**Background**

Machine builders put inspection and farm instruments on small outdoor vehicles, and most don't want to develop the running gear. They need a tracked robot chassis, battery-driven and steered by radio, to build into their own products. It works on gravel, grass, wet soil and concrete.

**Goals**

- Carry 100 kg of equipment at 5 km/h or more.
- Climb a 30 degree slope laden, in short climbs, and a 150 mm kerb.
- Load soft ground with a mean pressure of no more than 15 kPa, laden.
- Clear 100 mm under the body between the tracks.
- Let each support point of the track rise at least 10 mm over stones, and survive 3 g shocks laden.
- Run for two hours at an average draw of 500 W.
- Obey its radio out to 200 m.
- On a press of a stop button, cut drive power and hold the laden chassis on the 30 degree slope.

**Constraints**

- At most 1150 mm long, 850 mm wide and 450 mm high, and 150 kg without equipment.
- 48 V supply, 2 kW of drive power in all.
- IP54, in air up to 35 °C.
- Equipment bolts to four M8 threads, 200 mm apart lengthwise and 330 mm across. It takes 24 V and CAN from one plug.
- 150 chassis a year, at a works cost of no more than 9,000 dollars each.
- The maker is a sheet-metal and machining shop. Its lathe swings 300 mm, and any special tool must pay for itself within one year's output.

# The design

**What the ground asks of the drive**

I take 130 kg for the chassis, so 230 kg laden, or 2256 N.

- Slope, per side, with 0.05 rolling resistance: 2256 × (0.5 + 0.05 × 0.87) / 2 × 0.086 m = 53 N m at the sprocket.
- Turning on the spot on concrete, friction 0.8: (0.8 × 2256 × 748 / (4 × 536) + 56) × 0.086 = 59 N m. This is the highest of the three.
- Holding on the slope: 2256 × 0.5 / 2 × 0.086 = 49 N m.

**Decisions**

1. **Track 150 mm wide, 748 mm on the ground.** This gives 2256 / (2 × 748 × 150) = 10 kPa. A 100 mm track would give 15.1 kPa and miss. I buy a rubber track of 38 links at 60 mm pitch, as a mould of our own can't pay back on 300 tracks a year. It has two rows of lugs. Bogie wheels run between the rows, and spoked wheels in pairs outside them.

2. **Motors in the hull, sprockets on swinging arms.** A reducer on the sprocket's axis, 98 mm up, would reach 60 mm below it and leave 38 mm of clearance. So its output sits 184 mm up, and a chain runs down the arm to the sprocket. The arm swings about the drive shaft, so the chain centres stay at 190.2 mm. The price is a chain case outside each track.

3. **Motors lengthwise, with right-angle reducers.** Motor, brake and encoder are 199 mm long. Two of them across need 398 mm before any reducer, and the hull is 354 mm wide inside.

4. **15:1 reduction.** 3000 rpm becomes 200 rpm, and nine teeth at 60 mm give 6.5 km/h. At 20:1 it would be 4.9 km/h.

5. **Three sprung stations a side.** A rigid frame would pass each stone straight to the instruments. The front arm carries idler and road wheel. Two bogie arms on one pivot carry four wheels on rockers. The trailing arm carries sprocket and carrier wheel. The bogie arms share one shock absorber, which saves two per chassis and helps the cost. Front and rear springs are 90 N/mm, the middle ones 65 N/mm.

6. **A sprung tensioner.** The track's path loses about 15 mm at full bump, which a plain screw would leave slack. A 140 N/mm die spring, compressed 15 mm, pushes the idler fork with 2100 N. The drive's peak in reverse pulls on both runs and puts 2 × 88 / 0.086 = 2050 N on it. A spigot ends the recoil after 7 mm, at 22 × 140 = 3080 N.

7. **Hull of 3 mm S235, folded and welded.** Aluminium would save mass that the 150 kg limit doesn't demand, at a higher price. Moulded shells fail the tooling rule. Bored 6 mm steel plates outside the hull locate the pivot shafts, spacers and drive housings, so weld distortion doesn't set their positions.

8. **Air in high, out at the rear.** Two fans draw air through slots about 300 mm above the ground, into a wet chamber and then through filters in a bulkhead. With an estimated 650 W of loss and 110 m³/h, the air warms by 650 / (0.0306 × 1.2 × 1005) = 18 K.

**Torque and load on each axis**

| Axis | Needs | Has |
|---|---|---|
| Sprocket, each | 59 N m short-time | 3.2 × 15 × 0.92 = 44 N m rated, 88 peak |
| Brake, at the output | 49 N m | 8 × 15 = 120 N m |
| 08B chain | 88 / 0.0326 = 2.7 kN driving, 120 / 0.0326 = 3.7 kN braking | 17.8 kN breaking load |
| Arms, rockers, wheels | follow the ground | springs and stops |

The arms and rockers turn in PTFE-lined bushes, which need no grease in dirt. The wheels run on sealed ball bearings.

**Energy, signals and cables**

A 48 V, 30 Ah battery holds 1.44 kWh. It feeds a 100 A fuse, a contactor and a dual 50 A motor driver. The 24 V converter gives 150 W: the brakes take 50, the payload 48, the fans 20, contactor and control board 9, which makes 127. The stop button breaks the supply to the coils of contactor and both brakes. The aerial stands outside the steel, which would screen it. No cable crosses a moving joint; the runs along floor and walls are tied down.

**How it is made**

- Hull, front arms and forks: mainly laser-cut S235, folded where needed, and welded. Tabs and slots locate the arm and fork plates.
- Trailing arm: it swings 472 mm, more than the lathe takes. It is welded and stress-relieved, and its journals and seats are then finished on the mill.
- Side plates: laser-cut 6061, with reamed locating holes.
- Chain cases: milled from 6061 plate, as a casting pattern would have to pay back on 150 of each hand.
- Spoked wheels: 6061, turned and milled. Bogie wheels: turned acetal.
- Pins and posts: C45. Drive and sprocket shafts: 42CrMo4; induction hardening of the lip seal's track isn't in the model yet.
- Bought: tracks, motors, reducers, shock absorbers, chains, chain wheels, bearings, bushes, and the electrics except control board and busbars.

**Order of assembly, and service**

1. Weld and coat the hull. Screw inner plates and shafts on from inside.
2. Join reducer and drive housing on the bench, lower them in and screw them on from outside. The motors follow.
3. Slide on the front arms, then stack bogies and trailing arms.
4. Fit sprockets, drive shafts, side plates, and chain cases with their chains.
5. Push the fork back, and bend the track over the sprocket and on to the other wheels. Then fit tension spring, seat and screw, and the outer wheels.
6. Fit equipment plate and battery through the deck hatches; fans and two sockets come with the rear panel. Test the stop circuit and close the covers.

To change a track, outer wheels and tension spring come off first. The chain is reached by four screws.

**Check against the brief**

- Payload 100 kg on four M8 threads, 200 × 330 mm: met in layout, strength to be tested. The mounting plane slopes 12.5 degrees, which the customer's bracket must take up; the buyer has still to be asked about that.
- 24 V and CAN from one plug: met, by the four-pole payload socket.
- Speed: met, 6.5 km/h against 5.
- Slope: torque met for short climbs, 53 N m against 88 peak. 53 N m exceeds the 44 rated, so the motors' thermistors limit the time; how long they allow must be worked out. Turning on concrete does the same. Grip is to be tested.
- Kerb: to be tested. The idler's axis is 206 mm up, 56 above the kerb's edge.
- Ground pressure: met, 10 kPa as a mean against 15. The payload sits some 220 mm ahead of the track's middle, so the front end presses harder.
- Clearance: 115 mm under the belly as drawn; laden, by estimate, about 107 at its front end, too close to 100 to count as met. The springs' sag must be worked out from weighed masses, and the front preload raised if it falls short. The chain cases outside the tracks hang only 39 mm above the ground and can catch on stones. That comes from decision 2, and isn't solved: the cases need skids under them, which the model lacks.
- Wheel travel: not shown yet. By estimate it is about 13 mm laden at the front bogie, the least of the three stations, against 10; it hangs on the same sag.
- 3 g shocks: to be tested. By estimate, front and middle shock absorbers use 19.5 of their 24 mm at 4 g.
- Running time: met by calculation, 1440 / 500 = 2.9 h against 2.
- Radio reach: to be tested.
- Stop and hold: brake torque met by calculation, 120 against 49 N m, or against 52 for the heavier chassis estimated below. Holding also needs a friction of tan 30° = 0.58, which is to be tested. 4 N m brakes would give only 60, and a worn one could let it run away downhill. Grip limits the harder stop: at friction 0.8, with both tracks loaded alike, the ground puts 0.8 × 245 × 9.81 / 2 × 0.086 = 83 N m on each sprocket, less than the drive's peak of 88 that chain and tension spring already take. Tipping must still be checked before release. With the chassis's own centre of mass taken at the track's middle, the laden one lies 374 − 220 × 100 / 245 = 284 mm behind the front road wheels' axis. At friction 0.8 it tips forward if that centre is more than 284 / 0.8 = 355 mm up, and a tall payload can bring it there.
- Size: met, 1021 × 751 × 406 mm over tread, screw heads and handles, against 1150 × 850 × 450.
- Mass: to be weighed. The design mass is 130 kg; my estimate from the pieces is nearer 145 of the 150 allowed, which would raise the laden loads above by 6.5%.
- 48 V and 2 kW: met, two 1 kW motors.
- IP54, and 35 °C air: to be tested. I expect 53 °C inside at rated load, and the ratings of battery and electronics must be checked against that.
- Volume: 150 a year needs no moulds or dies of our own. Welding jig, boring fixture and mandrel must still be costed against one year's output.
- Cost: not costed, so the 9,000 dollars aren't shown; prices and shop hours must be summed. Steel hull, shared shock absorbers and bought tracks serve it.

One more weak spot is the tension spring. It beats the drive's reverse peak by only some 50 N, and at full bump it has 2100 − 7.5 × 140 = 1050 N left. Hard reversing over a bump can slacken the track, and so can a press of the stop button there. On a side slope the lower track carries more than half the load, and a press of the button while driving forward can slacken it even without a bump: the brake's full 120 N m would put 2 × 120 / 0.086 = 2790 N on the spring, and push it back 5 of its 7 mm. Before release, a stronger spring must be chosen, and the lugs' hold on the sprocket with a slack track worked out.

design.py (build123d, millimetres) builds the pieces and their assembly, and ends with product, the parts list, where each made piece names the folder of its shop programs. Its other words: bodies: what moves as one, the first standing still; joins: how the copies of a body hold; joints: a tree, each at 0 in the pose drawn; stops: copies that meet at the end of a range; loops: pins that close a linkage; couples: gears, screws, belts and cables; rolls: how it runs on the floor; springs: their two ends; cables: drawn only; order: each copy with the way it comes from, and how far; show: about six seconds of the product at work; along: threaded on before the wire is fixed; bends: pressed aside as the other moves; carries: the load of its use; yearly: how many are made in a year; spec: the ratings, loads, sizes and flows of such a product; drives: what moves each axis; tools: tool points with their payload; tolerances: datums, sizes and fits that matter, by piece. Part 1 of 4:

FILE: design.py
"""Tracked robot chassis: a welded steel hull between two sprung rubber track units. The nose points to -x."""

import math
from collections import defaultdict
from functools import cache

from build123d import *


def polar(centre, radius, degrees):
    return (centre[0] + radius * math.cos(math.radians(degrees)), centre[1] + radius * math.sin(math.radians(degrees)))


def heading(a, b):
    return math.degrees(math.atan2(b[1] - a[1], b[0] - a[0]))


def shifted(point, dx, dz):
    return (point[0] + dx, point[1] + dz)


def seen_from(origin, point):
    return (point[0] - origin[0], point[1] - origin[1])


def corners_of(middle, length, width):
    return [shifted(middle, x * length / 2, y * width / 2) for x in (-1, 1) for y in (-1, 1)]


# ---------------------------------------------------------------- sizes
# Places in the side view are (x, z). Across a track unit, a lane is measured outward from the middle of the track.

# Track: 150 x 60 x 38 rubber track
TRACK_Y, TRACK_W, TRACK_PITCH, TRACK_LINKS = 268, 150, 60, 38
TREAD, BELT = 12, 7
CORD_COVER, CORD_HALF = 3, 55  # the cords lie BELT from the inner face, under a thicker middle band
RUN = TREAD + BELT
LUG_H, LUG_BASE, LUG_TIP, LUG_BLEND = 25, 28, 10, 4
LUG_LANE = (30, 44)  # fork and rockers lie between the two rows
FIRST_BLOCK_X, BLOCK_INSET = 182, 8

# Wheels and axes
IDLER_D, ROAD_D, CARRIER_D, BOGIE_D, SPROCKET_D = 138, 126, 100, 72, 158
IDLER, ROAD, CARRIER = (88, 206), (175, RUN + ROAD_D / 2), (573.5, 294)
SPROCKET = (923, RUN + SPROCKET_D / 2)
CHAIN_PITCH, CHAIN_TEETH, CHAIN_ROLLER = 12.7, 16, 8.51  # ISO 606 08B-1
ARM_PITCHES, ARM_SLOPE = 15, 26.8
ARM_LENGTH = ARM_PITCHES * CHAIN_PITCH - 0.3  # a new chain goes on slack
DRIVE = polar(SPROCKET, ARM_LENGTH, 180 - ARM_SLOPE)
FRONT_PIVOT, MAIN_PIVOT = (316, 147.5), (539, 149.5)
SPACERS = ((428, 190), (481, 149))
BRACKET_REACH, BRACKET_ANGLE, BRACKET_SPREAD = 82, 189, 14
BRACKET_BOLTS = [polar(DRIVE, BRACKET_REACH, BRACKET_ANGLE + a) for a in (-BRACKET_SPREAD, BRACKET_SPREAD)]

# Shock absorbers: coil-overs with 16 mm eyes, each with a polyurethane buffer on its rod
SHOCK_FREE, SHOCK_SET, SHOCK_STROKE, REAR_STROKE = 146, 142, 28, 18
EYE_D, EYE_W, COIL_D, COIL_TURNS = 28, 24, 44, 7
COIL_WIRE, STIFF_WIRE = 6.5, 7  # 65 N/mm in the middle, 90 N/mm at front and rear
COIL_SEATS = (33, 113)
SHOCK_BUFFER_D, SHOCK_BUFFER_L, SHOCK_BUFFER_GIVE = 26, 16, 8  # it takes the last 8 mm of the stroke, with 2 kN at the end
FRONT_LUG = (215.5, 208.5)
SHOCK_POST = polar(FRONT_LUG, SHOCK_SET, 20)
LEVER_EYE = (680, 253)
ANCHOR = polar(LEVER_EYE, SHOCK_SET, 239)
BUFFER_D, BUFFER_W, FINGER_R, HARD_FINGER_R = 30, 90, 8, 12
TRAILING_BUFFER, TRAILING_BUMP = 6, 7.5  # degrees until the trailing arm lands on the rubber sleeve, and on steel; its shock's buffer works from 3.5

# Frame
HULL_Y, HULL_T = 180, 3
INNER_T, SIDE_T = 6, 5
HULL_LANE = HULL_Y - TRACK_Y
INNER_LANE = HULL_LANE + INNER_T
SIDE_LANE = 69
PIVOT_D, PIVOT_HALF, PIVOT_END, SPIGOT_D, SPIGOT_L = 20, 47, 56, 14, 5
FLANGE_D, FLANGE_PCD, FLANGE_FLOOR, FLANGE_RECESS_D = 42, 30, 5, 14
SPACER_D, CAP_D, CAP_T = 20, 35, 3
STAY_LANE, STAY_BOSS, EYE_PLAY = 48, 14, 0.1  # the stay holds the outer end of the front shock absorber's post
BRACKET_SPACER_D, DOWEL_L, CAP_SPIGOT = 20, 25, 9
RUNNING, CHROMED = 0.05, 0.08  # off each shaft that turns in a bush or sits in a reamed hole, and off one that is then hard chromed
PRESS, PRESS_IN_ACETAL = 0.02, 0.08  # off each seat that a ball bearing is pressed into
SLIP = 0.3  # round pieces in laser-cut holes
PIN_D, EYE_BORE, PIN_SHORT = 12, 16, 0.5  # pins end this far inside the plates that their screws clamp
SLEEVE_D, SHORT_SLEEVE, LONG_SLEEVE, ROCKER_SLEEVE, CLEVIS = 21, 7.4, 19.1, 5, 39

# Front arm and fork
PLATE_T, END_T, SLOT_PLAY = 4, 6, 0.2
ROD_D, ROD_L, ROD_LANE, ROD_X, ROD_Z = 20, 116, 16.5, 125, 143.5
GUIDE_D, GUIDE_X, GUIDE_L, GUIDE_BUSH_L = 32, 150, 65, 20
# Die spring ISO 10243 40 x 64, 140 N/mm: 2100 N on the fork as set, 3080 N at the end of its recoil; the drive's peak in reverse puts 2040 N on it
SPRING_Z, SPRING_WIRE, SPRING_TURNS, SPRING_SET = 101, (8.5, 4.7), 7, 49
SPRING_HOLE, SPRING_ROD = 40, 20  # ISO 10243: the hole that the spring works in, and the largest rod that it goes over
SPRING_D = SPRING_ROD + 0.5 + 2 * SPRING_WIRE[0]
SPRING_PLATE_X, SPRING_PLATE_T, SPRING_TAB_Z, SPRING_SEAT_T, RECOIL = 196, 8, 113, 6, 7
SCREW_PLATE_X, SCREW_PLATE_T, SCREW_TAB_Z, SCREW_TAB_H = 279, 12, 91, 10
TENSION_SCREW_L, TENSION_RESERVE = 60, 11  # thread left under the head for a track that has stretched
WEB_Z, WEB_TAB_X, WEB_TAB_L = 121.5, 229.5, 17
BOX_TOP, FLOOR_Z, TAB_L, FLOOR_TABS = 191, 170, 26, (173, 208, 243)
FORK_LANE, FORK_TOP, FORK_TAB_Z, FORK_TAB_H, FORK_BOSS = 24, 128.5, 118, 13, 26
FORK_EAR_H = 20  # the end plates' upper tabs, level with the rods
HUB_D, BUSH_D, BUSH_FLANGE = 32, 23, 1.5
HUB_HALF = PIVOT_HALF - BUSH_FLANGE - 0.2

# Spoked wheels
TUBE_D, TUBE_HALF, AXLE_D, AXLE_MIDDLE_D, AXLE_HALF = 40, 44.5, 15, 17, 80
WHEEL_W, WHEEL_NOSE, WHEEL_WEB, WHEEL_DISH, WHEEL_CROWN, WHEEL_RIM, WHEEL_BOSS_D = 27.5, 1.5, 10, 3, 2, 6, 32
NUT_RECESS_D, NUT_SEAT, SPOKES = 26, 17.5, 5
CARRIER_NOSE = 7  # lets the rear bogie arm and its screw pass the rim
NOTCH_W, NOTCH_FLOOR = 41, 7  # lets the carrier tube sink over the middle coil

# Bogies
FOOT, STOP_PIN, CRANK_EYE = (116, -73), (129.5, -58.5), (SHOCK_SET / 2, 78)
CRANK_T, CRANK_GAP, CRANK_SHIFT, BOGIE_DROOP, BOGIE_BUMP = 6, 70.5, 4, 5, 12.5
BOGIE_HALF, BOGIE_W, ROCKER_LANE, ROCKER_SWING = 51, 38, 21, 12
BOGIE_DROP = MAIN_PIVOT[1] + FOOT[1] - RUN - BOGIE_D / 2
ANCHOR_T, ANCHOR_HUB_D, ANCHOR_HUB_HALF, SHIM_T = 6, 28, 31, 2

# Trailing arm and final drive
LEVER_T, INNER_ARM_T, ARM_HUB_D, ARM_SEAT_D, ARM_HUB_BORE, JOURNAL_D = 6, 12, 70, 66, 38, 50
ARM_HUB_START, ARM_HUB_STEP, BRACKET_LANE, BRACKET_T = -93.5, -76, 46, 13.8
CASE_LANE, CASE_H, CASE_W, COVER_T = 62, 35, 116, 6
CASE_WALL, CASE_LIP, COVER_POCKET = 6, 2, (40, 3.5)  # the gasket lies on the wall, inside the lip
CASE_CENTRE, CASE_SPAN = (106, 5.5), 196.5
COVER_SCREWS_X, COVER_SCREWS = CASE_CENTRE[0], (60, 28)
CASE_FLOOR, SEAT_DEPTH, LIP_D, HUB_PCD, HUB_SCREWS = 14, 10, 41, 60, 8
# The chain case is set true on its hub by a mandrel through both of the sprocket shaft's seats; both dowel holes are then reamed through the pair, which stays together
HUB_DOWELS, HUB_DOWEL_D, HUB_DOWEL_L, HUB_DOWEL_HOLE = [(x * 29.5, 0) for x in (-1, 1)], 6, 16, (5.8, 9)
SHAFT_D, SHOULDER_D, DRIVE_SHAFT_D, LAND_D = 25, 32, 30, 35
BEARING_LANE, CHAIN_WHEEL_L, CHAIN_LANE = 60, 22.5, 86.5
GUIDE_RAIL_T, RAIL_LIFT, RAIL_TRAVEL, RAIL_SCREWS = 6, 5, (-2.5, 12.5), 22  # the rail lifts the upper run, and takes up 1% of wear
# At the 88 N m peak, a pair of keys bears 71 MPa in a chain wheel and 28 MPa in each sprocket disc; the reducer's key bears 43 MPa
KEY_W, KEY_H, KEY_DEPTH, KEY_L, DISC_KEY_L, LONG_KEY_L = 8, 7, 4, 22, 36, 63  # DIN 6885
END_WASHER_D, END_WASHER_T, END_THREAD, COUNTERSINK = 36, 5, 18, 17.9  # ISO 10642 M8
DISC_D, DISC_T, TEETH, TOOTH_PCD, DISC_GROOVE = 151, 5, 9, 140, (122, 4.2, 1)
DISC_BOSS_LANE, DISC_LANE, RING_LANE, RING_RIM, RING_BORE, GAP_W, GAP_ROOT, TOOTH_TIP = 22, 53, 26, 8, 90, 33, 52, 5
KEY_TURN = 180 - ARM_SLOPE
FIRST_LUG_X = SPROCKET[0] + (SPROCKET_D / 2 + BELT) * math.radians(KEY_TURN + 90 - 6.5 * 360 / TEETH)  # a lug lies in each gap of the sprocket
HOUSING_D, HOUSING_T, HOUSING_PCD, NOSE_D, ORING_D, ORING_CORD, ORING_GROOVE = 127, 22, 108, 64, 120, 2, (2.6, 1.5)
HOUSING_COUNTERBORE, ACCESS_D = (14, 9), 14
SCREW_RING_D, SCREW_RING_CORD, SCREW_RING_DEPTH = 12, 1, 0.75  # O-ring 10 x 1 round each reducer screw
REDUCER_LANE = HULL_LANE - HULL_T - HOUSING_T
REDUCER_W, REDUCER_PCD, REDUCER_PILOT, INPUT_RISE, INPUT_REACH, RATIO = 86, 85, 70, 50, 80, 15  # size 050 helical-hypoid reducer
MOTOR_W, MOTOR_L, MOTOR_PCD, BRAKE_D, BRAKE_L, ENCODER_D, ENCODER_L = 110, 130, 130, 106, 43, 58, 26  # 110 frame
BEARINGS = {"6001": (12, 28, 8, 17.1), "6002": (15, 32, 9, 20.4), "6005": (25, 47, 12, 32)}  # ISO 15: bore, outside, width, inner ring

# Hull: the corners of its outer face
CHIN, NOSE, RIDGE, SHOULDER, TAIL = (32, 258), (32, 287.5), (474.5, 385.5), (767, 361), (884, 292.5)
CLEARANCE = 115
KEEL_FRONT, KEEL_REAR = (165, CLEARANCE), (843, CLEARANCE)
INSIDE_Y, FLOOR_TOP = HULL_Y - HULL_T, CLEARANCE + HULL_T
SHEET_T, SKIRT, SKIRT_Y, LID_LIP = 2, 13.5, HULL_Y + 1, 12
GASKET_T, GASKET_GAP, WINDOW_Y, HATCH_Y = 3, 2, 153, 148
NOSE_ROWS, LID_ROWS, COVER_SCREW_Y = (128, 439), (15, 265), (-165, -55, 55, 165)
NOSE_SPANS = 3  # low heads along each side keep the long cover on its gasket
PANEL_ROWS, PANEL_SCREW_Y, PANEL_H, PANEL_LAP, PANEL_LAP_ROW, PANEL_Y = (15, 133), (-160, 0, 160), 144, 24, 12, 174
PANEL_HOLE_D, STUD_HOLE_D = 22.3, 13  # 22 mm panel units, and the TNC jack
PANEL_UNITS = {"Payload socket": (50, 0), "Charge socket": (98, 0)}
TAIL_UNITS = {"Stop button": (68, 135), "Key switch": (68, 10), "Coax jack": (45, 70)}
FANS, FAN, FAN_T, FAN_BORE, FAN_GRID, FAN_FILTER, FAN_FILTER_T = ((74, -62), (74, 62)), 80, 38, 76, 71.5, 84, 10
FILTER_SEAT = 4
# Air enters through slots in the top of the nose, into a wet chamber ahead of a welded bulkhead; rain leaves it by a hole in each side
INTAKE_L, COVER_SEAM, INTAKE_ROWS, INTAKE_WINDOW = 115, 2, (19, 80), (32, 108)
INTAKE_SLOT_X, INTAKE_SLOT, INTAKE_SLOT_PITCH, INTAKE_SLOTS = 64, (60, 6), 10, 29
BULKHEAD_X, SCUPPER, SCUPPER_D = 144, (137, 157), 8
INLETS_Y, INLET_Z, INLET, INLET_T, INLET_OPENING, INLET_DEPTH = (-114, 114, 0), 246, 109, 4, 92, 19  # snap-in filters for a 92 x 92 cut-out
DRAIN_X, DRAIN_D, LIMBER, LIMBER_Y = 815, 10, (14, 5), 165  # a one-way valve in the floor, and notches that let water pass the cross rails
# Four M8 for the payload, on the nose deck: a flat base on them clears all screw heads and the handles, and leaves lid and intake free
PAYLOAD_X, PAYLOAD_GRID, BOSS_D, BOSS_NECK, BOSS_L, BOSS_TOP = 304, (200, 330), 20, 14, 25, 6.5
HANDLE_D, HANDLE_SPAN, HANDLE_H, HANDLE_BEND, HANDLE_AT, HANDLE_Y = 8, 128, 27, 10, 176, 124

# Battery and electrics
BATTERY_X, BATTERY = 307.5, (215, 300, 165)
RAIL_H, RAIL_W, STRAP_W, STRAP_Y, STRAP_SCREW, TRAY_H, BATTERY_PLAY = 20, 26, 30, 70, 17, 20, 2
PAD_T, PAD_SET = 10, 7  # the foam under the battery, free and squeezed
BATTERY_Z = FLOOR_TOP + SHEET_T + PAD_SET
STRAP_H = BATTERY_Z + BATTERY[2] - FLOOR_TOP - RAIL_H
SHELF_X, SHELF_Z, SHELF, SHELF_T, SHELF_SCREWS, LEDGE_Y = 616, 296, (216, 292), 3, (192, 278), 130
SHELF_TOP = SHELF_Z + SHELF_T
UNITS = {  # middle on the equipment plate, and screws about it
    "Motor driver": ((653, 0), [(x, y) for x in (-55, 55) for y in (-90, 90)]),
    "Contactor": ((534, -22), [(-15, 27), (15, -27)]),
    "Fuse holder": ((534, -103), [(-19, 0), (19, 0)]),
    "Converter": ((650, -115), [(-42, 0), (42, 0)]),
    "Receiver": ((650, 116), [(-33, 0), (33, 0)]),
}
STUDS = {"Fuse holder": [(0, 32)], "Contactor": [(0, -27), (26, 0)], "Motor driver": [(-71, -22)]}  # M5 power terminals, in the order of the current
BUSBAR, BUSBAR_T, BUSBAR_HOLES = (33, 12), 3, 22
BOARD_AT, BOARD, BOARD_T, BOARD_HOLES, STANDOFF_L = (548, 78), (76, 100), 1.6, (68, 92), 8
SOCKETS = {  # middle of each socket on the control board, and its poles
    "supply": ((-30, -32), 2), "contactor": ((-30, -16), 2), "left brake": ((-30, 0), 2), "right brake": ((-30, 16), 2), "stop": ((-30, 30), 2),
    "driver": ((30, -24), 3), "receiver": ((30, 0), 3), "payload": ((30, 24), 4),
}

PITCH = {3: 0.5, 4: 0.7, 5: 0.8, 6: 1, 8: 1.25, 10: 1.5, 12: 1.75}
TAP_DRILL = {3: 2.5, 4: 3.3, 5: 4.2, 6: 5, 8: 6.8, 10: 8.5}
CLEAR = {3: 3.2, 4: 4.5, 5: 5.5, 6: 6.6, 8: 9, 10: 11}
TAPPED = {5: 13, 6: 14, 8: 16, 10: 23}  # depth of full thread in the ends of pins and shafts
CLINCH_HOLE, STANDOFF_HOLE, BLIND_HOLE, WASHER_T = 5.4, 4.2, 6.4, 1.6
BONDED = {5: (10, 1), 8: (14, 1), 10: (17, 1.5)}  # bonded seals: outside and thickness
UP = (Align.CENTER, Align.CENTER, Align.MIN)
DOWN = (Align.CENTER, Align.CENTER, Align.MAX)


# ---------------------------------------------------------------- sketches and features
def tangents(circles):
    """The straight runs of a band laid anticlockwise round circles ((x, y), radius)."""
    runs = []
    for (a, ra), (b, rb) in zip(circles, circles[1:] + circles[:1]):
        inward = heading(a, b) + math.degrees(math.acos((rb - ra) / math.dist(a, b)))
        runs.append((Vector(polar(a, -ra, inward)), Vector(polar(b, -rb, inward))))
    return runs


def outline(*nodes):
    """A face bounded anticlockwise by corners (x, y), rounded corners (x, y, radius) and bosses ((x, y), radius)."""
    runs = tangents([n if isinstance(n[0], tuple) else (n[:2], 0) for n in nodes])
    ways = [(b - a).normalized() for a, b in runs]
    trims = [n[2] * math.tan(math.radians(ways[i - 1].get_angle(ways[i]) / 2)) if len(n) == 3 else 0 for i, n in enumerate(nodes)]
    runs = [(a + way * trims[i], b - way * trims[(i + 1) % len(nodes)]) for i, ((a, b), way) in enumerate(zip(runs, ways))]
    edges = []
    for i, (a, b) in enumerate(runs):
        if (a - runs[i - 1][1]).length > 1e-6:
            edges.append(Edge.make_tangent_arc(runs[i - 1][1], ways[i - 1], a))
        edges.append(Edge.make_line(a, b))
    return Face(Wire(edges))


def half_section(*points):
    """Half of a turned piece's section, from (radius, z) corners."""
    return Face(Wire.make_polygon([(r, 0, z) for r, z in points]))


def bent(points, t):
    """The section of a bent sheet: one face runs through points, the metal lies to its left, and the inside radius is t."""
    ways = [heading(a, b) for a, b in zip(points, points[1:])]
    face, back = [points[0]], [polar(points[0], t, ways[0] + 90)]
    for p, before, after in zip(points[1:], ways, ways[1:]):
        turn = (after - before + 180) % 360 - 180
        face.append((*p, 2 * t if turn > 0 else t))
        back.append((*polar(p, t / math.cos(math.radians(turn / 2)), before + turn / 2 + 90), t if turn > 0 else 2 * t))
    return outline(*face, points[-1], polar(points[-1], t, ways[-1] + 90), *back[::-1])


def rims(part, *which):
    """The circular edges about the axis at these (diameter, z)."""
    return [e for e in part.edges().filter_by(GeomType.CIRCLE) if math.hypot(e.arc_center.X, e.arc_center.Y) < 1e-3
            and any(abs(2 * e.radius - d) < 1e-3 and abs(e.arc_center.Z - z) < 1e-3 for d, z in which)]


def drilled_depth(size, thread=None):
    return (thread or TAPPED[size]) + 3 * PITCH[size]


def blind_hole(d, length, drill, depth):
    """A tapped or reamed hole below the current places, with the drilled hole under it and the drill's point."""
    core = drill / 2
    section = half_section((0, 0), (d / 2, 0), (d / 2, -length), (core, -length), (core, -depth), (0, -depth - core / math.tan(math.radians(59))))
    add(Solid.revolve(section, 360, Axis.Z), mode=Mode.SUBTRACT)


def tapped_hole(size, thread=None):
    blind_hole(size, thread or TAPPED[size], TAP_DRILL[size], drilled_depth(size, thread))


UNDERSIDE = Plane((0, 0, 0), x_dir=(1, 0, 0), z_dir=(0, 0, -1))


def facet(start, end):
    """The hull's outer face between two corners: x runs from start toward end, z outward."""
    a = math.radians(heading(start, end))
    return Plane((start[0], 0, start[1]), x_dir=(math.cos(a), 0, math.sin(a)), z_dir=(-math.sin(a), 0, math.cos(a)))


NOSE_DECK, REAR_DECK, TAIL_DECK, REAR_WALL = facet(NOSE, RIDGE), facet(RIDGE, SHOULDER), facet(SHOULDER, TAIL), facet(TAIL, KEEL_REAR)
BOW = facet(KEEL_FRONT, CHIN)
NOSE_L, DECK_L, TAIL_L = math.dist(NOSE, RIDGE), math.dist(RIDGE, SHOULDER), math.dist(SHOULDER, TAIL)
LIP_DROP = heading(RIDGE, SHOULDER) - heading(SHOULDER, TAIL)
LIP_FOLD = (DECK_L + GASKET_GAP * math.tan(math.radians(LIP_DROP / 2)), 0)
LIP_END = polar(LIP_FOLD, LID_LIP, -LIP_DROP)
NOSE_SIDE_SCREWS = [(NOSE_ROWS[0] + k * (NOSE_ROWS[1] - NOSE_ROWS[0]) / NOSE_SPANS, s * COVER_SCREW_Y[-1]) for k in range(1, NOSE_SPANS) for s in (-1, 1)]
NOSE_SCREWS = [(x, y) for x in NOSE_ROWS for y in COVER_SCREW_Y] + NOSE_SIDE_SCREWS
LID_SCREWS = [(x, y) for x in LID_ROWS for y in COVER_SCREW_Y]
PANEL_SCREWS = [(x, y) for x in PANEL_ROWS for y in PANEL_SCREW_Y]
LAP_SCREWS = [(TAIL_L - PANEL_LAP_ROW, y) for y in PANEL_SCREW_Y]
FAN_SCREWS = [p for at in FANS for p in corners_of(at, FAN_GRID, FAN_GRID)]
INTAKE_SCREWS = [(INTAKE_ROWS[0], y) for y in COVER_SCREW_Y] + [(INTAKE_ROWS[1], s * COVER_SCREW_Y[-1]) for s in (-1, 1)]
PAYLOAD_BOSSES = corners_of((PAYLOAD_X, 0), *PAYLOAD_GRID)
WINDOW_MARGIN = 13  # from a row of screws to the opening
FRAME_HOLES = [(FRONT_PIVOT, 10), (MAIN_PIVOT, 10), (SHOCK_POST, 10), *[(p, 8) for p in (*SPACERS, BRACKET_BOLTS[1])]]
CORNERS, CROSS = (45, 135, 225, 315), (0, 90, 180, 270)
REDUCER_HOLES, FLANGE_HOLES = [polar((0, 0), REDUCER_PCD / 2, a) for a in CORNERS], [polar((0, 0), FLANGE_PCD / 2, a) for a in CROSS]
HOUSING_HOLES = [polar((0, 0), HOUSING_PCD / 2, a) for a in range(30, 360, 60)]
REDUCER_SCREWS, HOUSING_SCREWS = [[shifted(DRIVE, *p) for p in holes] for holes in (REDUCER_HOLES, HOUSING_HOLES)]
HANDLE_FEET = [(HANDLE_AT + x * HANDLE_SPAN / 2, y * HANDLE_Y) for y in (-1, 1) for x in (-1, 1)]


def window(rows, half_width, margin=WINDOW_MARGIN):
    """The opening between two rows of cover screws."""
    x0, x1 = rows[0] + margin, rows[1] - margin
    return outline((x0, -half_width, 6), (x1, -half_width, 6), (x1, half_width, 6), (x0, half_width, 6))


def open_corner(corner, toward, other):
    """Where a sheet ends at a welded outside corner, so that the two sheets meet at their inner edges."""
    turn = abs((heading(corner, toward) - heading(corner, other) + 180) % 360 - 180)
    return polar(corner, HULL_T / math.tan(math.radians(turn / 2)), heading(corner, toward))


# ---------------------------------------------------------------- hull
def make_hull_side():
    with BuildPart() as side:
        with BuildSketch():
            add(outline(CHIN, *[(*p, 2 * HULL_T) for p in (KEEL_FRONT, KEEL_REAR)], TAIL, *[(*p, 2 * HULL_T) for p in (SHOULDER, RIDGE, NOSE)]))
            for at, size in FRAME_HOLES + [(p, 6) for p in HOUSING_SCREWS]:
                with Locations(at):
                    Circle(CLEAR[size] / 2, mode=Mode.SUBTRACT)
            with Locations(DRIVE):
                Circle((NOSE_D + SLIP) / 2, mode=Mode.SUBTRACT)
            with Locations(SCUPPER):
                Circle(SCUPPER_D / 2, mode=Mode.SUBTRACT)
        extrude(amount=HULL_T)
    return side.part


def make_belly():
    with BuildPart() as belly:
        with BuildSketch(Plane.XZ):
            add(bent([open_corner(CHIN, KEEL_FRONT, NOSE), KEEL_FRONT, KEEL_REAR, open_corner(TAIL, KEEL_REAR, SHOULDER)], HULL_T))
        extrude(amount=INSIDE_Y, both=True)
        with BuildSketch(REAR_WALL):  # opening and nut holes for the rear panel
            add(window(PANEL_ROWS, WINDOW_Y - 10))
            with Locations(PANEL_SCREWS):
                Circle(BLIND_HOLE / 2)
        extrude(amount=-HULL_T, mode=Mode.SUBTRACT)
        with Locations((DRAIN_X, 0, FLOOR_TOP)):
            Hole(DRAIN_D / 2, HULL_T)
    return belly.part


def inner_height(plane, x):
    """Where the inner face of a hull's facet passes x."""
    return plane.origin.Z - (HULL_T + (x - plane.origin.X) * plane.z_dir.X) / plane.z_dir.Z


def make_bulkhead():
    """Seal-welded all round, from the bow to the deck; its y is the height above the floor."""
    foot, top = [inner_height(plane, BULKHEAD_X) for plane in (BOW, NOSE_DECK)]
    with BuildPart() as bulkhead:
        with BuildSketch():
            with Locations((0, foot)):
                Rectangle(2 * INSIDE_Y, top - foot, align=(Align.CENTER, Align.MIN))
            with Locations([(y, INLET_Z) for y in INLETS_Y]):
                RectangleRounded(INLET_OPENING, INLET_OPENING, 2, mode=Mode.SUBTRACT)
        extrude(amount=SHEET_T)
    return bulkhead.part


def make_deck():
    with BuildPart() as deck:
        with BuildSketch(Plane.XZ):
            add(bent([open_corner(TAIL, SHOULDER, KEEL_REAR), SHOULDER, RIDGE, NOSE, open_corner(CHIN, NOSE, KEEL_FRONT)], HULL_T))
        extrude(amount=INSIDE_Y, both=True)
        for plane, rows, half_width, screws in ((NOSE_DECK, NOSE_ROWS, WINDOW_Y, NOSE_SCREWS), (REAR_DECK, LID_ROWS, HATCH_Y, LID_SCREWS)):
            with BuildSketch(plane):  # hatch and nut holes
                add(window(rows, half_width))
                with Locations(screws):
                    Circle(BLIND_HOLE / 2)
            extrude(amount=-HULL_T, mode=Mode.SUBTRACT)
        with BuildSketch(NOSE_DECK):  # air intake and payload bosses
            add(window(INTAKE_WINDOW, WINDOW_Y, 0))
            with Locations(INTAKE_SCREWS):
                Circle(BLIND_HOLE / 2)
            with Locations(PAYLOAD_BOSSES):
                Circle((BOSS_NECK + SLIP) / 2)
        extrude(amount=-HULL_T, mode=Mode.SUBTRACT)
        with BuildSketch(TAIL_DECK):
            with Locations(LAP_SCREWS):
                Circle(BLIND_HOLE / 2)
            for name, at in TAIL_UNITS.items():
                with Locations(at):
                    Circle((STUD_HOLE_D if name == "Coax jack" else PANEL_HOLE_D) / 2)
        extrude(amount=-HULL_T, mode=Mode.SUBTRACT)
    return deck.part


def make_payload_boss():
    """Seal-welded under the deck beside the hull's wall; its neck stands just proud of the nose cover's screw heads, and its thread is blind."""
    foot = BOSS_TOP - BOSS_L
    with BuildPart() as boss:
        revolve(half_section((0, foot), (BOSS_D / 2, foot), (BOSS_D / 2, -HULL_T), (BOSS_NECK / 2, -HULL_T), (BOSS_NECK / 2, BOSS_TOP), (0, BOSS_TOP)), Axis.Z)
        chamfer(rims(boss, (BOSS_D, foot), (BOSS_NECK, BOSS_TOP)), 0.5)
        with Locations((0, 0, BOSS_TOP)):
            tapped_hole(8)
    return boss.part


def skirted_section():
    """Across a deck cover: a top and two skirts that hang outside the hull."""
    y = SKIRT_Y + SHEET_T
    return bent([(y, SHEET_T - SKIRT), (y, SHEET_T), (-y, SHEET_T), (-y, SHEET_T - SKIRT)], SHEET_T)


def make_intake_cover():
    with BuildPart() as cover:
        with BuildSketch(Plane.YZ):
            add(skirted_section())
        extrude(amount=INTAKE_L)
        with BuildSketch():
            with Locations((INTAKE_SLOT_X, 0)):
                with GridLocations(0, INTAKE_SLOT_PITCH, 1, INTAKE_SLOTS):
                    SlotOverall(*INTAKE_SLOT)
        extrude(amount=SHEET_T, mode=Mode.SUBTRACT)
        with Locations(*[(x, y, SHEET_T) for x, y in INTAKE_SCREWS]):
            Hole(CLEAR[5] / 2)
    return cover.part


def make_nose_cover():
    start = INTAKE_L + COVER_SEAM
    with BuildPart() as cover:
        with BuildSketch(Plane.YZ.offset(start)):
            add(skirted_section())
        extrude(amount=NOSE_L - COVER_SEAM - start)
        with Locations(*[(x, y, SHEET_T) for x, y in NOSE_SCREWS]):
            Hole(CLEAR[5] / 2)
        with Locations(*[(x, y, SHEET_T) for x, y in PAYLOAD_BOSSES]):
            Hole(BOSS_NECK / 2 + 1)
    return cover.part


def make_lid():
    with BuildPart() as lid:
        with BuildSketch(Plane.YZ.offset(2)):
            add(skirted_section())
        extrude(amount=DECK_L - 8)
        with BuildSketch(Plane.XZ):  # rain lip over the tail
            add(bent([(DECK_L - 12, 0), LIP_FOLD, LIP_END], SHEET_T))
        extrude(amount=SKIRT_Y - 2 * SHEET_T, both=True)
        with Locations(*[(x, y, SHEET_T) for x, y in LID_SCREWS + HANDLE_FEET]):
            Hole(CLEAR[5] / 2)
    return lid.part


def make_rear_panel():
    """In the rear wall's frame: it stands on its gasket, and its lap lies on the tail."""
    lean = heading(TAIL, SHOULDER) - heading(TAIL, KEEL_REAR)
    corner = polar((0, 0), GASKET_GAP / math.sin(math.radians(lean)), lean)
    with BuildPart() as panel:
        with BuildSketch(Plane.XZ):
            add(bent([polar((0, 0), PANEL_LAP, lean), corner, (PANEL_H, GASKET_GAP)], SHEET_T))
        extrude(amount=PANEL_Y, both=True)
        with BuildSketch(Plane.XY.offset(GASKET_GAP)):
            with Locations(PANEL_SCREWS):
                Circle(CLEAR[5] / 2)
            for places, d in ((PANEL_UNITS.values(), PANEL_HOLE_D), (FANS, FAN_BORE), (FAN_SCREWS, CLEAR[4])):
                with Locations(*places):
                    Circle(d / 2)
        extrude(amount=SHEET_T, mode=Mode.SUBTRACT)
        with BuildSketch(Plane(REAR_WALL.location.inverse() * TAIL_DECK.location)):
            with Locations(LAP_SCREWS):  # oversize, as a weld and a bend lie between these and the other holes
                Circle(CLEAR[6] / 2)
        extrude(amount=SHEET_T, mode=Mode.SUBTRACT)
    return panel.part


def foam_gasket(rows, screws, half_width, opening, bosses=()):
    """A closed-cell frame, squeezed by a third; each hole keeps a distance ring."""
    x0, x1 = rows[0] - 9, rows[1] + 9
    with BuildPart() as gasket:
        with BuildSketch():
            add(outline((x0, -half_width, 4), (x1, -half_width, 4), (x1, half_width, 4), (x0, half_width, 4)))
            add(window(rows, opening), mode=Mode.SUBTRACT)
            with Locations(screws):
                Circle(10 / 2, mode=Mode.SUBTRACT)
            for at in bosses:
                with Locations(at):
                    Circle(BOSS_NECK / 2, mode=Mode.SUBTRACT)
        extrude(amount=GASKET_T)
    return gasket.part


def make_nose_gasket():
    return foam_gasket(NOSE_ROWS, NOSE_SCREWS, INSIDE_Y, WINDOW_Y, PAYLOAD_BOSSES)


def make_lid_gasket():
    return foam_gasket(LID_ROWS, LID_SCREWS, PANEL_Y, HATCH_Y)


def make_panel_gasket():
    return foam_gasket(PANEL_ROWS, PANEL_SCREWS, PANEL_Y - 2, WINDOW_Y - 10)


HANDLE_THREAD = 9


def make_handle():
    x, top = HANDLE_SPAN / 2, HANDLE_H - HANDLE_D / 2
    with BuildPart() as handle:
        with BuildLine(Plane.XZ):
            FilletPolyline((-x, 0), (-x, top), (x, top), (x, 0), radius=HANDLE_BEND)
        with BuildSketch(Plane((-x, 0, 0))):
            Circle(HANDLE_D / 2)
        sweep()
        with Locations(UNDERSIDE):
            with Locations((-x, 0), (x, 0)):
                tapped_hole(5, HANDLE_THREAD)
    return handle.part


def make_cross_rail():
    with BuildPart() as rail:
        with BuildSketch(Plane.XZ):
            add(bent([(RAIL_W, RAIL_H), (0, RAIL_H), (0, 0)], HULL_T))
        extrude(amount=INSIDE_Y, both=True)
        with Locations((STRAP_SCREW, -STRAP_Y, RAIL_H), (STRAP_SCREW, STRAP_Y, RAIL_H)):
            Hole(BLIND_HOLE / 2, HULL_T)
        with Locations((0, -LIMBER_Y), (0, LIMBER_Y)):
            Box(2 * HULL_T, *LIMBER, align=UP, mode=Mode.SUBTRACT)
    return rail.part


def make_battery_tray():
    y = BATTERY[1] / 2 + BATTERY_PLAY + SHEET_T
    with BuildPart() as tray:
        with BuildSketch(Plane.YZ):
            add(bent([(-y, TRAY_H), (-y, 0), (y, 0), (y, TRAY_H)], SHEET_T))
        extrude(amount=BATTERY[0] / 2 - 10, both=True)
    return tray.part


def make_battery_pad():
    with BuildPart() as pad:
        with BuildSketch():
            RectangleRounded(BATTERY[0] - 25, BATTERY[1] - 10, 5)
            RectangleRounded(BATTERY[0] - 85, BATTERY[1] - 70, 5, mode=Mode.SUBTRACT)
        extrude(amount=PAD_T)
    return pad.part


def make_battery_strap():
    x, top = BATTERY[0] / 2 + BATTERY_PLAY, STRAP_H
    with BuildPart() as strap:
        with BuildSketch(Plane.XZ):
            add(bent([(-x - RAIL_W, 0), (-x, 0), (-x, top), (x, top), (x, 0), (x + RAIL_W, 0)], SHEET_T))
        extrude(amount=STRAP_W / 2, both=True)
        with Locations((-x - STRAP_SCREW, 0, SHEET_T), (x + STRAP_SCREW, 0, SHEET_T)):
            Hole(CLEAR[5] / 2, SHEET_T)
    return strap.part


LEDGE_SCREWS = [(x * SHELF_SCREWS[0] / 2, SHELF_SCREWS[1] / 2 - INSIDE_Y) for x in (-1, 1)]


def make_ledge():
    with BuildPart() as ledge:
        with BuildSketch(Plane.YZ):
            add(bent([(LEDGE_Y - INSIDE_Y, 0), (0, 0), (0, 25)], HULL_T))
        extrude(amount=SHELF[0] / 2, both=True)
        with Locations(*[(*p, HULL_T) for p in LEDGE_SCREWS]):
            Hole(CLINCH_HOLE / 2)
    return ledge.part


UNIT_SCREWS = [shifted(at, *screw) for at, screws in UNITS.values() for screw in screws]
BOARD_SCREWS = [shifted(BOARD_AT, x * BOARD_HOLES[0] / 2, y * BOARD_HOLES[1] / 2) for x in (-1, 1) for y in (-1, 1)]


def make_equipment_plate():
    with BuildPart() as shelf:
        with BuildSketch():
            RectangleRounded(*SHELF, 5)
            with GridLocations(*SHELF_SCREWS, 2, 2):  # oversize for M4, as the ledges are welded
                Circle(CLEAR[5] / 2, mode=Mode.SUBTRACT)
            for places, d in ((UNIT_SCREWS, CLINCH_HOLE), (BOARD_SCREWS, STANDOFF_HOLE)):
                with Locations([shifted(p, -SHELF_X, 0) for p in places]):
                    Circle(d / 2, mode=Mode.SUBTRACT)
        extrude(amount=SHELF_T)
    return shelf.part


def make_busbar():
    with BuildPart() as bar:
        with BuildSketch():
            RectangleRounded(*BUSBAR, 2)
            with GridLocations(BUSBAR_HOLES, 0, 2, 1):
                Circle(CLEAR[5] / 2, mode=Mode.SUBTRACT)
        extrude(amount=BUSBAR_T)
    return bar.part


def make_control_board():
    with BuildPart() as board:
        with BuildSketch():
            RectangleRounded(*BOARD, 2)
            with GridLocations(*BOARD_HOLES, 2, 2):
                Circle(CLEAR[3] / 2, mode=Mode.SUBTRACT)
        extrude(amount=BOARD_T)
    return board.part


# ---------------------------------------------------------------- track frame
def make_side_plate():
    with BuildPart() as plate:
        with BuildSketch():
            add(outline((222, 166, 1), (250, 148, 60), (276, 116, 30), (276, 103, 1), (501, 108.5, 1), (526, 84, 2), (556, 84, 2), (572, 108, 1), (743, 112.5, 1),
                        (743, 150), (725, 232.5), (640, 270.5), (560, 309.5), (348, 270, 2), (343, 233.5, 8), (223, 211.5, 1)))
            with Locations(CARRIER):  # the carrier wheel sinks into this bay
                Circle(89, mode=Mode.SUBTRACT)
            with Locations(DRIVE):
                Circle(66, mode=Mode.SUBTRACT)
            for slot in (((359, 255), (468, 277), (468, 282.5), (359, 260.5)), ((357.5, 242.5), (447.5, 260.5), (447.5, 266), (357.5, 248)),
                         ((315, 118), (318, 112), (507, 116), (529.5, 89), (538.5, 89), (517.5, 122.5)), ((524.5, 122.5), (542.5, 99.5), (549, 99.5), (531, 122.5))):
                add(outline(*[(*p, 0.5) for p in slot]), mode=Mode.SUBTRACT)
            with Locations(FRONT_PIVOT):
                Circle(FLANGE_RECESS_D / 2, mode=Mode.SUBTRACT)
                with Locations(FLANGE_HOLES):
                    Circle(CLEAR[6] / 2, mode=Mode.SUBTRACT)
            with Locations(MAIN_PIVOT):  # reamed for the cap's spigot
                Circle(FLANGE_RECESS_D / 2, mode=Mode.SUBTRACT)
            with Locations(*BRACKET_BOLTS, *SPACERS):  # reamed for the bracket's dowel and the spacers' spigots
                Circle(PIN_D / 2, mode=Mode.SUBTRACT)
        extrude(amount=SIDE_T)
    return plate.part


INNER_SEATS = {SPIGOT_D: [FRONT_PIVOT, MAIN_PIVOT, SHOCK_POST], PIN_D: [*SPACERS, BRACKET_BOLTS[1]], NOSE_D: [DRIVE]}
FIXTURE_HOLES = [(328, 195), (510, 180)]  # hold the inner plate while its seats are bored


def make_inner_plate():
    """Its bored seats locate the shafts, the spacers and the drive housing to each other."""
    with BuildPart() as plate:
        with BuildSketch():
            add(outline((FRONT_PIVOT, 27), (DRIVE, 63), (670, 200, 30), (500, 200, 30), (SHOCK_POST, 26)))
            add(outline((352, 150, 10), (440, 150, 8), (356, 222, 10)), mode=Mode.SUBTRACT)
            add(outline((572, 142, 10), (650, 142, 10), (650, 182, 10), (572, 182, 10)), mode=Mode.SUBTRACT)
            for d, places in {**INNER_SEATS, CLEAR[8]: FIXTURE_HOLES, CLEAR[6]: HOUSING_SCREWS}.items():
                with Locations(*places):
                    Circle(d / 2, mode=Mode.SUBTRACT)
        extrude(amount=INNER_T)
    return plate.part


def stub_shaft(*steps, tip=1):
    """A shaft that stands out from the inner plate on a spigot and a wide foot; each step is a diameter and the lane where it ends."""
    ends = [(d, lane - INNER_LANE) for d, lane in steps]
    starts, length = [0] + [z for _, z in ends], ends[-1][1]
    corners = [(d / 2, z) for (d, end), start in zip(ends, starts) for z in (start, end)]
    spigot = SPIGOT_D - RUNNING
    with BuildPart() as shaft:
        revolve(half_section((0, -SPIGOT_L), (spigot / 2, -SPIGOT_L), (spigot / 2, 0), *corners, (0, length)), Axis.Z)
        chamfer(rims(shaft, (spigot, -SPIGOT_L), (ends[0][0], 0), *ends[:-1]), 0.5)
        chamfer(rims(shaft, ends[-1]), tip)
        with Locations(UNDERSIDE.offset(SPIGOT_L)):
            tapped_hole(10)
        with Locations((0, 0, length)):
            tapped_hole(8)
    return shaft.part


def make_pivot_shaft():
    return stub_shaft((35, -PIVOT_HALF), (PIVOT_D - CHROMED, PIVOT_END))


def make_shock_post():
    """A beam from the inner plate to the stay."""
    return stub_shaft((36, INNER_LANE + 6), (24, -EYE_W / 2 - EYE_PLAY), (EYE_BORE - RUNNING, STAY_LANE), (PIN_D - RUNNING, STAY_LANE + PLATE_T - PIN_SHORT), tip=0.5)


def make_post_stay():
    """Behind the side plate: it ties the shock post's outer end to the front pivot's flange and the upper frame spacer."""
    with BuildPart() as stay:
        with BuildSketch():
            add(outline((FRONT_PIVOT, FLANGE_D / 2 + 6), (368, 182, 40), (SPACERS[0], SPACER_D / 2 + 6), (SHOCK_POST, STAY_BOSS), (348, 234, 8)))
            for at, d in ((FRONT_PIVOT, FLANGE_D + SLIP), (SPACERS[0], SPACER_D + SLIP), (SHOCK_POST, PIN_D)):
                with Locations(at):
                    Circle(d / 2, mode=Mode.SUBTRACT)
        extrude(amount=PLATE_T)
    return stay.part


def make_pivot_flange():
    length, seat = SIDE_LANE - PIVOT_HALF, PIVOT_END - PIVOT_HALF
    with BuildPart() as flange:
        revolve(half_section((PIVOT_D / 2, 0), (FLANGE_D / 2, 0), (FLANGE_D / 2, length), (FLANGE_RECESS_D / 2, length), (FLANGE_RECESS_D / 2, seat + FLANGE_FLOOR),
                             (CLEAR[8] / 2, seat + FLANGE_FLOOR), (CLEAR[8] / 2, seat), (PIVOT_D / 2, seat)), Axis.Z)
        chamfer(rims(flange, (PIVOT_D, 0), (FLANGE_D, 0), (FLANGE_D, length)), 0.5)
        with Locations(FLANGE_HOLES):
            with Locations((0, 0, length)):
                tapped_hole(6)
    return flange.part


def tapped_pin(d, length, first, second):
    """A pin with a tapped hole in each end."""
    with BuildPart() as pin:
        Cylinder(d / 2, length, align=UP)
        chamfer(rims(pin, (d, 0), (d, length)), 0.5)
        with Locations(UNDERSIDE):
            tapped_hole(first)
        with Locations((0, 0, length)):
            tapped_hole(second)
    return pin.part

def shouldered_pin(d, length, first, second, threads=(8, 8)):
    """A distance pin with a tapped spigot of these lengths at each end, for reamed holes."""
    r, spigot = d / 2, (PIN_D - RUNNING) / 2
    with BuildPart() as pin:
        revolve(half_section((0, -first), (spigot, -first), (spigot, 0), (r, 0), (r, length), (spigot, length), (spigot, length + second), (0, length + second)), Axis.Z)
        chamfer(rims(pin, (d, 0), (d, length)), 0.3)
        chamfer(rims(pin, (2 * spigot, -first), (2 * spigot, length + second)), 0.5)
        for end, size in zip((UNDERSIDE.offset(first), Plane.XY.offset(length + second)), threads):
            with Locations(end):
                tapped_hole(size)
    return pin.part


def top_hat(bore, flange_d, flange, d, length):
    """A ring with a spigot on top."""
    with BuildPart() as hat:
        revolve(half_section((bore / 2, 0), (flange_d / 2, 0), (flange_d / 2, flange), (d / 2, flange), (d / 2, flange + length), (bore / 2, flange + length)), Axis.Z)
        chamfer(rims(hat, (bore, 0), (flange_d, 0), (flange_d, flange), (d, flange + length), (bore, flange + length)), 0.3)
    return hat.part


def sleeve(bore, d, length, edge=0.3):
    with BuildPart() as ring:
        with BuildSketch():
            Circle(d / 2)
            Circle(bore / 2, mode=Mode.SUBTRACT)
        extrude(amount=length)
        if edge:
            chamfer(ring.edges().filter_by(GeomType.CIRCLE), edge)
    return ring.part


def make_frame_spacer():
    """Its spigots carry the blows of the bogie arms, and the pull of anchor and stay, into both plates."""
    return shouldered_pin(SPACER_D, SIDE_LANE - INNER_LANE, INNER_T - 2, SIDE_T - PIN_SHORT, (8, 6))


def make_bracket_spacer():
    return shouldered_pin(BRACKET_SPACER_D, BRACKET_LANE - INNER_LANE, INNER_T - 2, SIDE_LANE - BRACKET_LANE + SIDE_T - 1)


def make_pivot_cap():
    """Its spigot centres the side plate on the pivot flange."""
    return top_hat(CLEAR[8], CAP_D, CAP_T, FLANGE_RECESS_D - RUNNING, CAP_SPIGOT)


def make_post_sleeve():
    return sleeve(EYE_BORE + 0.2, SLEEVE_D, STAY_LANE - EYE_W / 2 - EYE_PLAY)


def make_rocker_sleeve():
    return sleeve(EYE_BORE + 0.2, SLEEVE_D, ROCKER_SLEEVE)


def make_short_sleeve():
    return sleeve(EYE_BORE + 0.2, SLEEVE_D, SHORT_SLEEVE)


def make_long_sleeve():
    return sleeve(EYE_BORE + 0.2, SLEEVE_D, LONG_SLEEVE)


def make_eye_sleeve():
    """Two meet inside a shock absorber's eye, and are clamped between the plates of its clevis."""
    return top_hat(PIN_D, SLEEVE_D, SHORT_SLEEVE, EYE_BORE - RUNNING, CLEVIS / 2 - SHORT_SLEEVE)


def clevis_pin(t):
    return tapped_pin(PIN_D - RUNNING, CLEVIS + 2 * (t - PIN_SHORT), 8, 8)


def make_shock_pin():
    return clevis_pin(LEVER_T)


def make_front_shock_pin():
    return clevis_pin(PLATE_T)


BRACKET_RING_D, BRACKET_BORE, BRACKET_STEP = 92, 75, 69


def make_rear_bracket():
    """Carries the outer journal of the arm hub; x points from the hub to the two bolts."""
    bolts = [polar((0, 0), BRACKET_REACH, a) for a in (-BRACKET_SPREAD, BRACKET_SPREAD)]
    with BuildPart() as bracket:
        with BuildSketch():
            add(outline(((0, 0), BRACKET_RING_D / 2), (47, -13, 6), (69, -13, 6), (bolts[0], 10), (bolts[1], 10), (69, 13, 6), (47, 13, 6)))
            Circle(BRACKET_BORE / 2, mode=Mode.SUBTRACT)
            with Locations(bolts):  # reamed for a hollow dowel and the spacer's spigot
                Circle(PIN_D / 2, mode=Mode.SUBTRACT)
        extrude(amount=SIDE_LANE - BRACKET_LANE)
        with Locations((0, 0, BRACKET_T)):  # stepped down to pass behind the chain case
            Cylinder(BRACKET_STEP, SIDE_LANE, align=UP, mode=Mode.SUBTRACT)
    return bracket.part


def make_anchor_plate():
    spacer, eye = seen_from(MAIN_PIVOT, SPACERS[1]), seen_from(MAIN_PIVOT, ANCHOR)
    with BuildPart() as plate:
        with BuildSketch():
            add(outline((spacer, SPACER_D / 2 + 6), (eye, 12), ((0, 0), 21)))
            Circle(21)
            for at, d in ((spacer, SPACER_D + SLIP), ((0, 0), ANCHOR_HUB_D + SLOT_PLAY), (eye, PIN_D)):
                with Locations(at):
                    Circle(d / 2, mode=Mode.SUBTRACT)
        extrude(amount=ANCHOR_T)
    return plate.part


def make_anchor_hub():
    """Both anchor plates are welded on it, and its ends keep the bogie arms apart."""
    return sleeve(PIVOT_D, ANCHOR_HUB_D, 2 * ANCHOR_HUB_HALF, 1)


# ---------------------------------------------------------------- front arm and fork
def make_arm_cheek():
    under = ROD_Z + math.sqrt((GUIDE_D / 2) ** 2 - (CLEVIS / 2 - ROD_LANE) ** 2)  # it rests on the guide sleeve
    back = [(316, 215, 20), (234, 202, 10)]  # a deep neck from the box to the pivot, under the coil and behind the side plate
    with BuildPart() as cheek:
        with BuildSketch():
            add(outline((GUIDE_X, under), (282, under, 10), (271, 80, 3), (293, 80, 5), (300, 96, 10), (302, 124, 15), (FRONT_PIVOT, 20.5), *back, (FRONT_LUG, 11),
                        (191, BOX_TOP, 2), (165, BOX_TOP, 5), (GUIDE_X, 185, 5)))
            add(outline((203, 188, 1), (220, 188, 1), (214, 199, 1)), mode=Mode.SUBTRACT)
            with Locations([(x, FLOOR_Z + PLATE_T / 2) for x in FLOOR_TABS]):
                Rectangle(TAB_L + SLOT_PLAY, PLATE_T + SLOT_PLAY, mode=Mode.SUBTRACT)
            with Locations(FRONT_PIVOT):
                Circle((HUB_D + SLOT_PLAY) / 2, mode=Mode.SUBTRACT)
            with Locations(FRONT_LUG):
                Circle(PIN_D / 2, mode=Mode.SUBTRACT)
            with Locations((SCREW_PLATE_X + SCREW_PLATE_T / 2, SCREW_TAB_Z)):
                Rectangle(SCREW_PLATE_T + SLOT_PLAY, SCREW_TAB_H + SLOT_PLAY, mode=Mode.SUBTRACT)
        extrude(amount=PLATE_T)
    return cheek.part


def make_arm_floor():
    with BuildPart() as floor:
        with BuildSketch():
            Rectangle(FLOOR_TABS[2] - FLOOR_TABS[0] + TAB_L + 12, CLEVIS)
            with Locations([(x - FLOOR_TABS[1], 0) for x in FLOOR_TABS]):
                Rectangle(TAB_L, CLEVIS + 2 * PLATE_T)
            Circle(10 / 2, mode=Mode.SUBTRACT)  # drain
        extrude(amount=PLATE_T)
    return floor.part


def make_pivot_hub():
    return sleeve(BUSH_D, HUB_D, 2 * HUB_HALF, 0.5)


def make_guide_sleeve():
    return sleeve(BUSH_D, GUIDE_D, GUIDE_L, 0.5)


def make_screw_plate():
    """Across the legs of the arm, about the tension screw."""
    with BuildPart() as plate:
        with BuildSketch():
            RectangleRounded(CLEVIS, 2 * (SPRING_Z - SCREW_TAB_Z) + SCREW_TAB_H + 6, 1)
            with Locations((0, SCREW_TAB_Z - SPRING_Z)):
                Rectangle(CLEVIS + 2 * PLATE_T, SCREW_TAB_H)
            Circle(10 / 2, mode=Mode.SUBTRACT)
        extrude(amount=SCREW_PLATE_T)
    return plate.part


SPRING_X = SPRING_PLATE_X + SPRING_PLATE_T
SEAT_X, SCREW_HEAD_X = SPRING_X + SPRING_SET + SPRING_SEAT_T, SCREW_PLATE_X + SCREW_PLATE_T + TENSION_RESERVE
SEAT_D, SEAT_SOCKET = CLEVIS - 1, (10.2, SEAT_X - SCREW_HEAD_X + TENSION_SCREW_L)
SEAT_SPIGOT_D = SPRING_ROD - 0.3  # leaves room for its powder coat


def make_spring_seat():
    """It sits on the tip of the tension screw; its spigot guides the spring and ends the fork's recoil."""
    r, spigot, length = SEAT_D / 2, SEAT_SPIGOT_D / 2, SPRING_SEAT_T + SPRING_SET - RECOIL
    with BuildPart() as seat:
        revolve(half_section((0, 0), (r, 0), (r, SPRING_SEAT_T), (spigot, SPRING_SEAT_T), (spigot, length), (0, length)), Axis.Z)
        chamfer(rims(seat, (SEAT_D, 0), (2 * spigot, length)), 1)
        Cylinder(SEAT_SOCKET[0] / 2, SEAT_SOCKET[1], align=UP, mode=Mode.SUBTRACT)
    return seat.part


def make_guide_rod():
    return tapped_pin(ROD_D - 2 * RUNNING, ROD_L, 8, 8)


END_PLATES_X = (ROD_X - END_T, ROD_X + ROD_L)


def make_fork_plate():
    """It lies between the rows of lugs, so that they pass it when a kerb presses the track in."""
    with BuildPart() as plate:
        with BuildSketch():
            add(outline((IDLER, FORK_BOSS), (95, 131, 30), (112, 109, 30), (ROAD, FORK_BOSS), (200, 101, 8), (251, 101, 3), (251, FORK_TOP, 2), (ROD_X - 1, FORK_TOP, 2), (ROD_X - 1, 162, 10), (113, 180, 20)))
            add(outline((140, 119, 3), (152, 107, 3), (170, 112, 3), (170, 119, 3)), mode=Mode.SUBTRACT)
            with Locations(IDLER, ROAD):
                Circle((TUBE_D + SLOT_PLAY) / 2, mode=Mode.SUBTRACT)
            with Locations([(x + END_T / 2, FORK_TAB_Z) for x in END_PLATES_X]):
                Rectangle(END_T + SLOT_PLAY, FORK_TAB_H + SLOT_PLAY, mode=Mode.SUBTRACT)
            with Locations((END_PLATES_X[0] + END_T / 2, ROD_Z)):  # the front end's ear is welded in here, and leads the idler's thrust past the neck into the rod
                Rectangle(END_T + SLOT_PLAY, FORK_EAR_H + SLOT_PLAY, mode=Mode.SUBTRACT)
            with Locations((SPRING_PLATE_X + SPRING_PLATE_T / 2, SPRING_TAB_Z)):
                Rectangle(SPRING_PLATE_T + SLOT_PLAY, FORK_TAB_H + SLOT_PLAY, mode=Mode.SUBTRACT)
            with Locations((WEB_TAB_X, WEB_Z + PLATE_T / 2)):
                Rectangle(WEB_TAB_L + SLOT_PLAY, PLATE_T + SLOT_PLAY, mode=Mode.SUBTRACT)
        extrude(amount=PLATE_T)
    return plate.part


def make_fork_end():
    """Across the fork, about the line of the rods."""
    with BuildPart() as plate:
        with BuildSketch():
            add(outline((-FORK_LANE, -35, 1), (FORK_LANE, -35, 1), (FORK_LANE, 12, 2), (-FORK_LANE, 12, 2)))
            with Locations((0, FORK_TAB_Z - ROD_Z)):
                Rectangle(2 * (FORK_LANE + PLATE_T), FORK_TAB_H)
            Rectangle(2 * (FORK_LANE + PLATE_T), FORK_EAR_H)
            with Locations((-ROD_LANE, 0), (ROD_LANE, 0)):
                Circle(CLEAR[8] / 2, mode=Mode.SUBTRACT)
            with Locations((0, SPRING_Z - ROD_Z)):  # arched over the spring
                Circle(SPRING_HOLE / 2 + 1.5, mode=Mode.SUBTRACT)
        extrude(amount=END_T)
    return plate.part


def make_spring_plate():
    """Across the fork, about the spring that pushes it."""
    top, foot = WEB_Z + PLATE_T - SPRING_Z, -SPRING_HOLE / 2 - 0.5
    with BuildPart() as plate:
        with BuildSketch():
            add(outline((-12, foot, 5), (12, foot, 5), (FORK_LANE, -8, 5), (FORK_LANE, top, 1), (-FORK_LANE, top, 1), (-FORK_LANE, -8, 5)))
            with Locations((0, SPRING_TAB_Z - SPRING_Z)):
                Rectangle(2 * (FORK_LANE + PLATE_T), FORK_TAB_H)
        extrude(amount=SPRING_PLATE_T)
    return plate.part


def make_fork_web():
    """Over the spring, from the spring plate to the fork's rear end."""
    with BuildPart() as web:
        with BuildSketch():
            with Locations((SPRING_X - WEB_TAB_X, 0)):
                Rectangle(END_PLATES_X[1] - SPRING_X, 2 * FORK_LANE, align=(Align.MIN, Align.CENTER))
            Rectangle(WEB_TAB_L, 2 * (FORK_LANE + PLATE_T))
        extrude(amount=PLATE_T)
    return web.part


# ---------------------------------------------------------------- spoked wheels
TUBE_BORE, TUBE_SEAT = 28, BEARINGS["6002"][2] + 0.2  # the seats are deeper than the bearings, so that the nuts load the inner rings only


def make_bearing_tube():
    seat, width, length = BEARINGS["6002"][1] - PRESS, TUBE_SEAT, 2 * TUBE_HALF
    with BuildPart() as tube:
        revolve(half_section((seat / 2, 0), (TUBE_D / 2, 0), (TUBE_D / 2, length), (seat / 2, length), (seat / 2, length - width),
                             (TUBE_BORE / 2, length - width), (TUBE_BORE / 2, width), (seat / 2, width)), Axis.Z)
        chamfer(rims(tube, (seat, 0), (seat, length), (TUBE_D, 0), (TUBE_D, length)), 0.5)
    return tube.part


def make_carrier_tube():
    """Notched on its +x side, which faces the middle coil at full bump."""
    with BuildPart() as tube:
        add(make_bearing_tube())
        with Locations((NOTCH_FLOOR, 0, TUBE_HALF)):
            Box(TUBE_D, TUBE_D, NOTCH_W, align=(Align.MIN, Align.CENTER, Align.CENTER), mode=Mode.SUBTRACT)
    return tube.part


AXLE_SEAT_END, AXLE_RELIEF = TUBE_HALF + NUT_SEAT - 1, (9.4, 3)  # thread relief to DIN 76


def make_wheel_axle():
    shoulder, relief_end = TUBE_HALF - BEARINGS["6002"][2], AXLE_SEAT_END + AXLE_RELIEF[1]
    end = [(AXLE_MIDDLE_D / 2, shoulder), (AXLE_D / 2, shoulder), (AXLE_D / 2, AXLE_SEAT_END), (AXLE_RELIEF[0] / 2, AXLE_SEAT_END), (AXLE_RELIEF[0] / 2, relief_end), (6, relief_end), (6, AXLE_HALF), (0, AXLE_HALF)]
    with BuildPart() as axle:
        revolve(half_section(*[(r, -z) for r, z in end[::-1]], *end), Axis.Z)
        chamfer(rims(axle, (AXLE_D, -AXLE_SEAT_END), (AXLE_D, AXLE_SEAT_END)), 0.5)
        chamfer(rims(axle, (12, -AXLE_HALF), (12, AXLE_HALF)), 1.2)
    return axle.part


def wheel_blank(d, nose):
    """The turned wheel: a face that falls from a ridge to the rim and to the nut's recess, and a nose that bears on the inner ring."""
    with BuildPart() as blank:
        revolve(half_section((AXLE_D / 2, 0), (10, 0), (10, nose), (d / 2, nose), (d / 2, WHEEL_W - WHEEL_CROWN), (d / 3 + 0.5, WHEEL_W), (d / 3 - 0.5, WHEEL_W), (WHEEL_BOSS_D / 2, WHEEL_W - WHEEL_DISH),
                             (NUT_RECESS_D / 2, WHEEL_W - WHEEL_DISH), (NUT_RECESS_D / 2, NUT_SEAT), (AXLE_D / 2, NUT_SEAT)), Axis.Z)
        chamfer(rims(blank, (d, nose), (d, WHEEL_W - WHEEL_CROWN)), 1)
        chamfer(rims(blank, (AXLE_D, 0)), 0.5)
    return blank.part


def wheel_windows(d):
    """The opening between two spokes, and the one in the fork of a spoke; the spoke lies along x."""
    rim, between, origin = d / 2 - WHEEL_RIM, 180 / SPOKES, (0, 0)
    half = [(18.5, 22), (0.32 * d, 26), (rim, 13)]
    large = [(*polar(origin, r, between - a), 3.2) for r, a in half] + [(*polar(origin, rim + 0.5, between), 20)] + [(*polar(origin, r, between + a), 3.2) for r, a in half[::-1]]
    small = [(*polar(origin, r, a), 1.6) for r, a in ((0.345 * d, 0), (rim, -15), (rim, 15))]
    return outline(*large), outline(*small)


def spoked_wheel(d, nose=WHEEL_NOSE):
    with BuildPart() as wheel:
        add(wheel_blank(d, nose))
        with BuildSketch():  # hollow back
            Circle(d / 2 - WHEEL_RIM + 1)
            Circle(WHEEL_BOSS_D / 2, mode=Mode.SUBTRACT)
        extrude(amount=WHEEL_W - WHEEL_WEB, mode=Mode.SUBTRACT)
        with BuildSketch():
            with PolarLocations(0, SPOKES):
                add(wheel_windows(d))
        extrude(amount=WHEEL_W, mode=Mode.SUBTRACT)
    return wheel.part
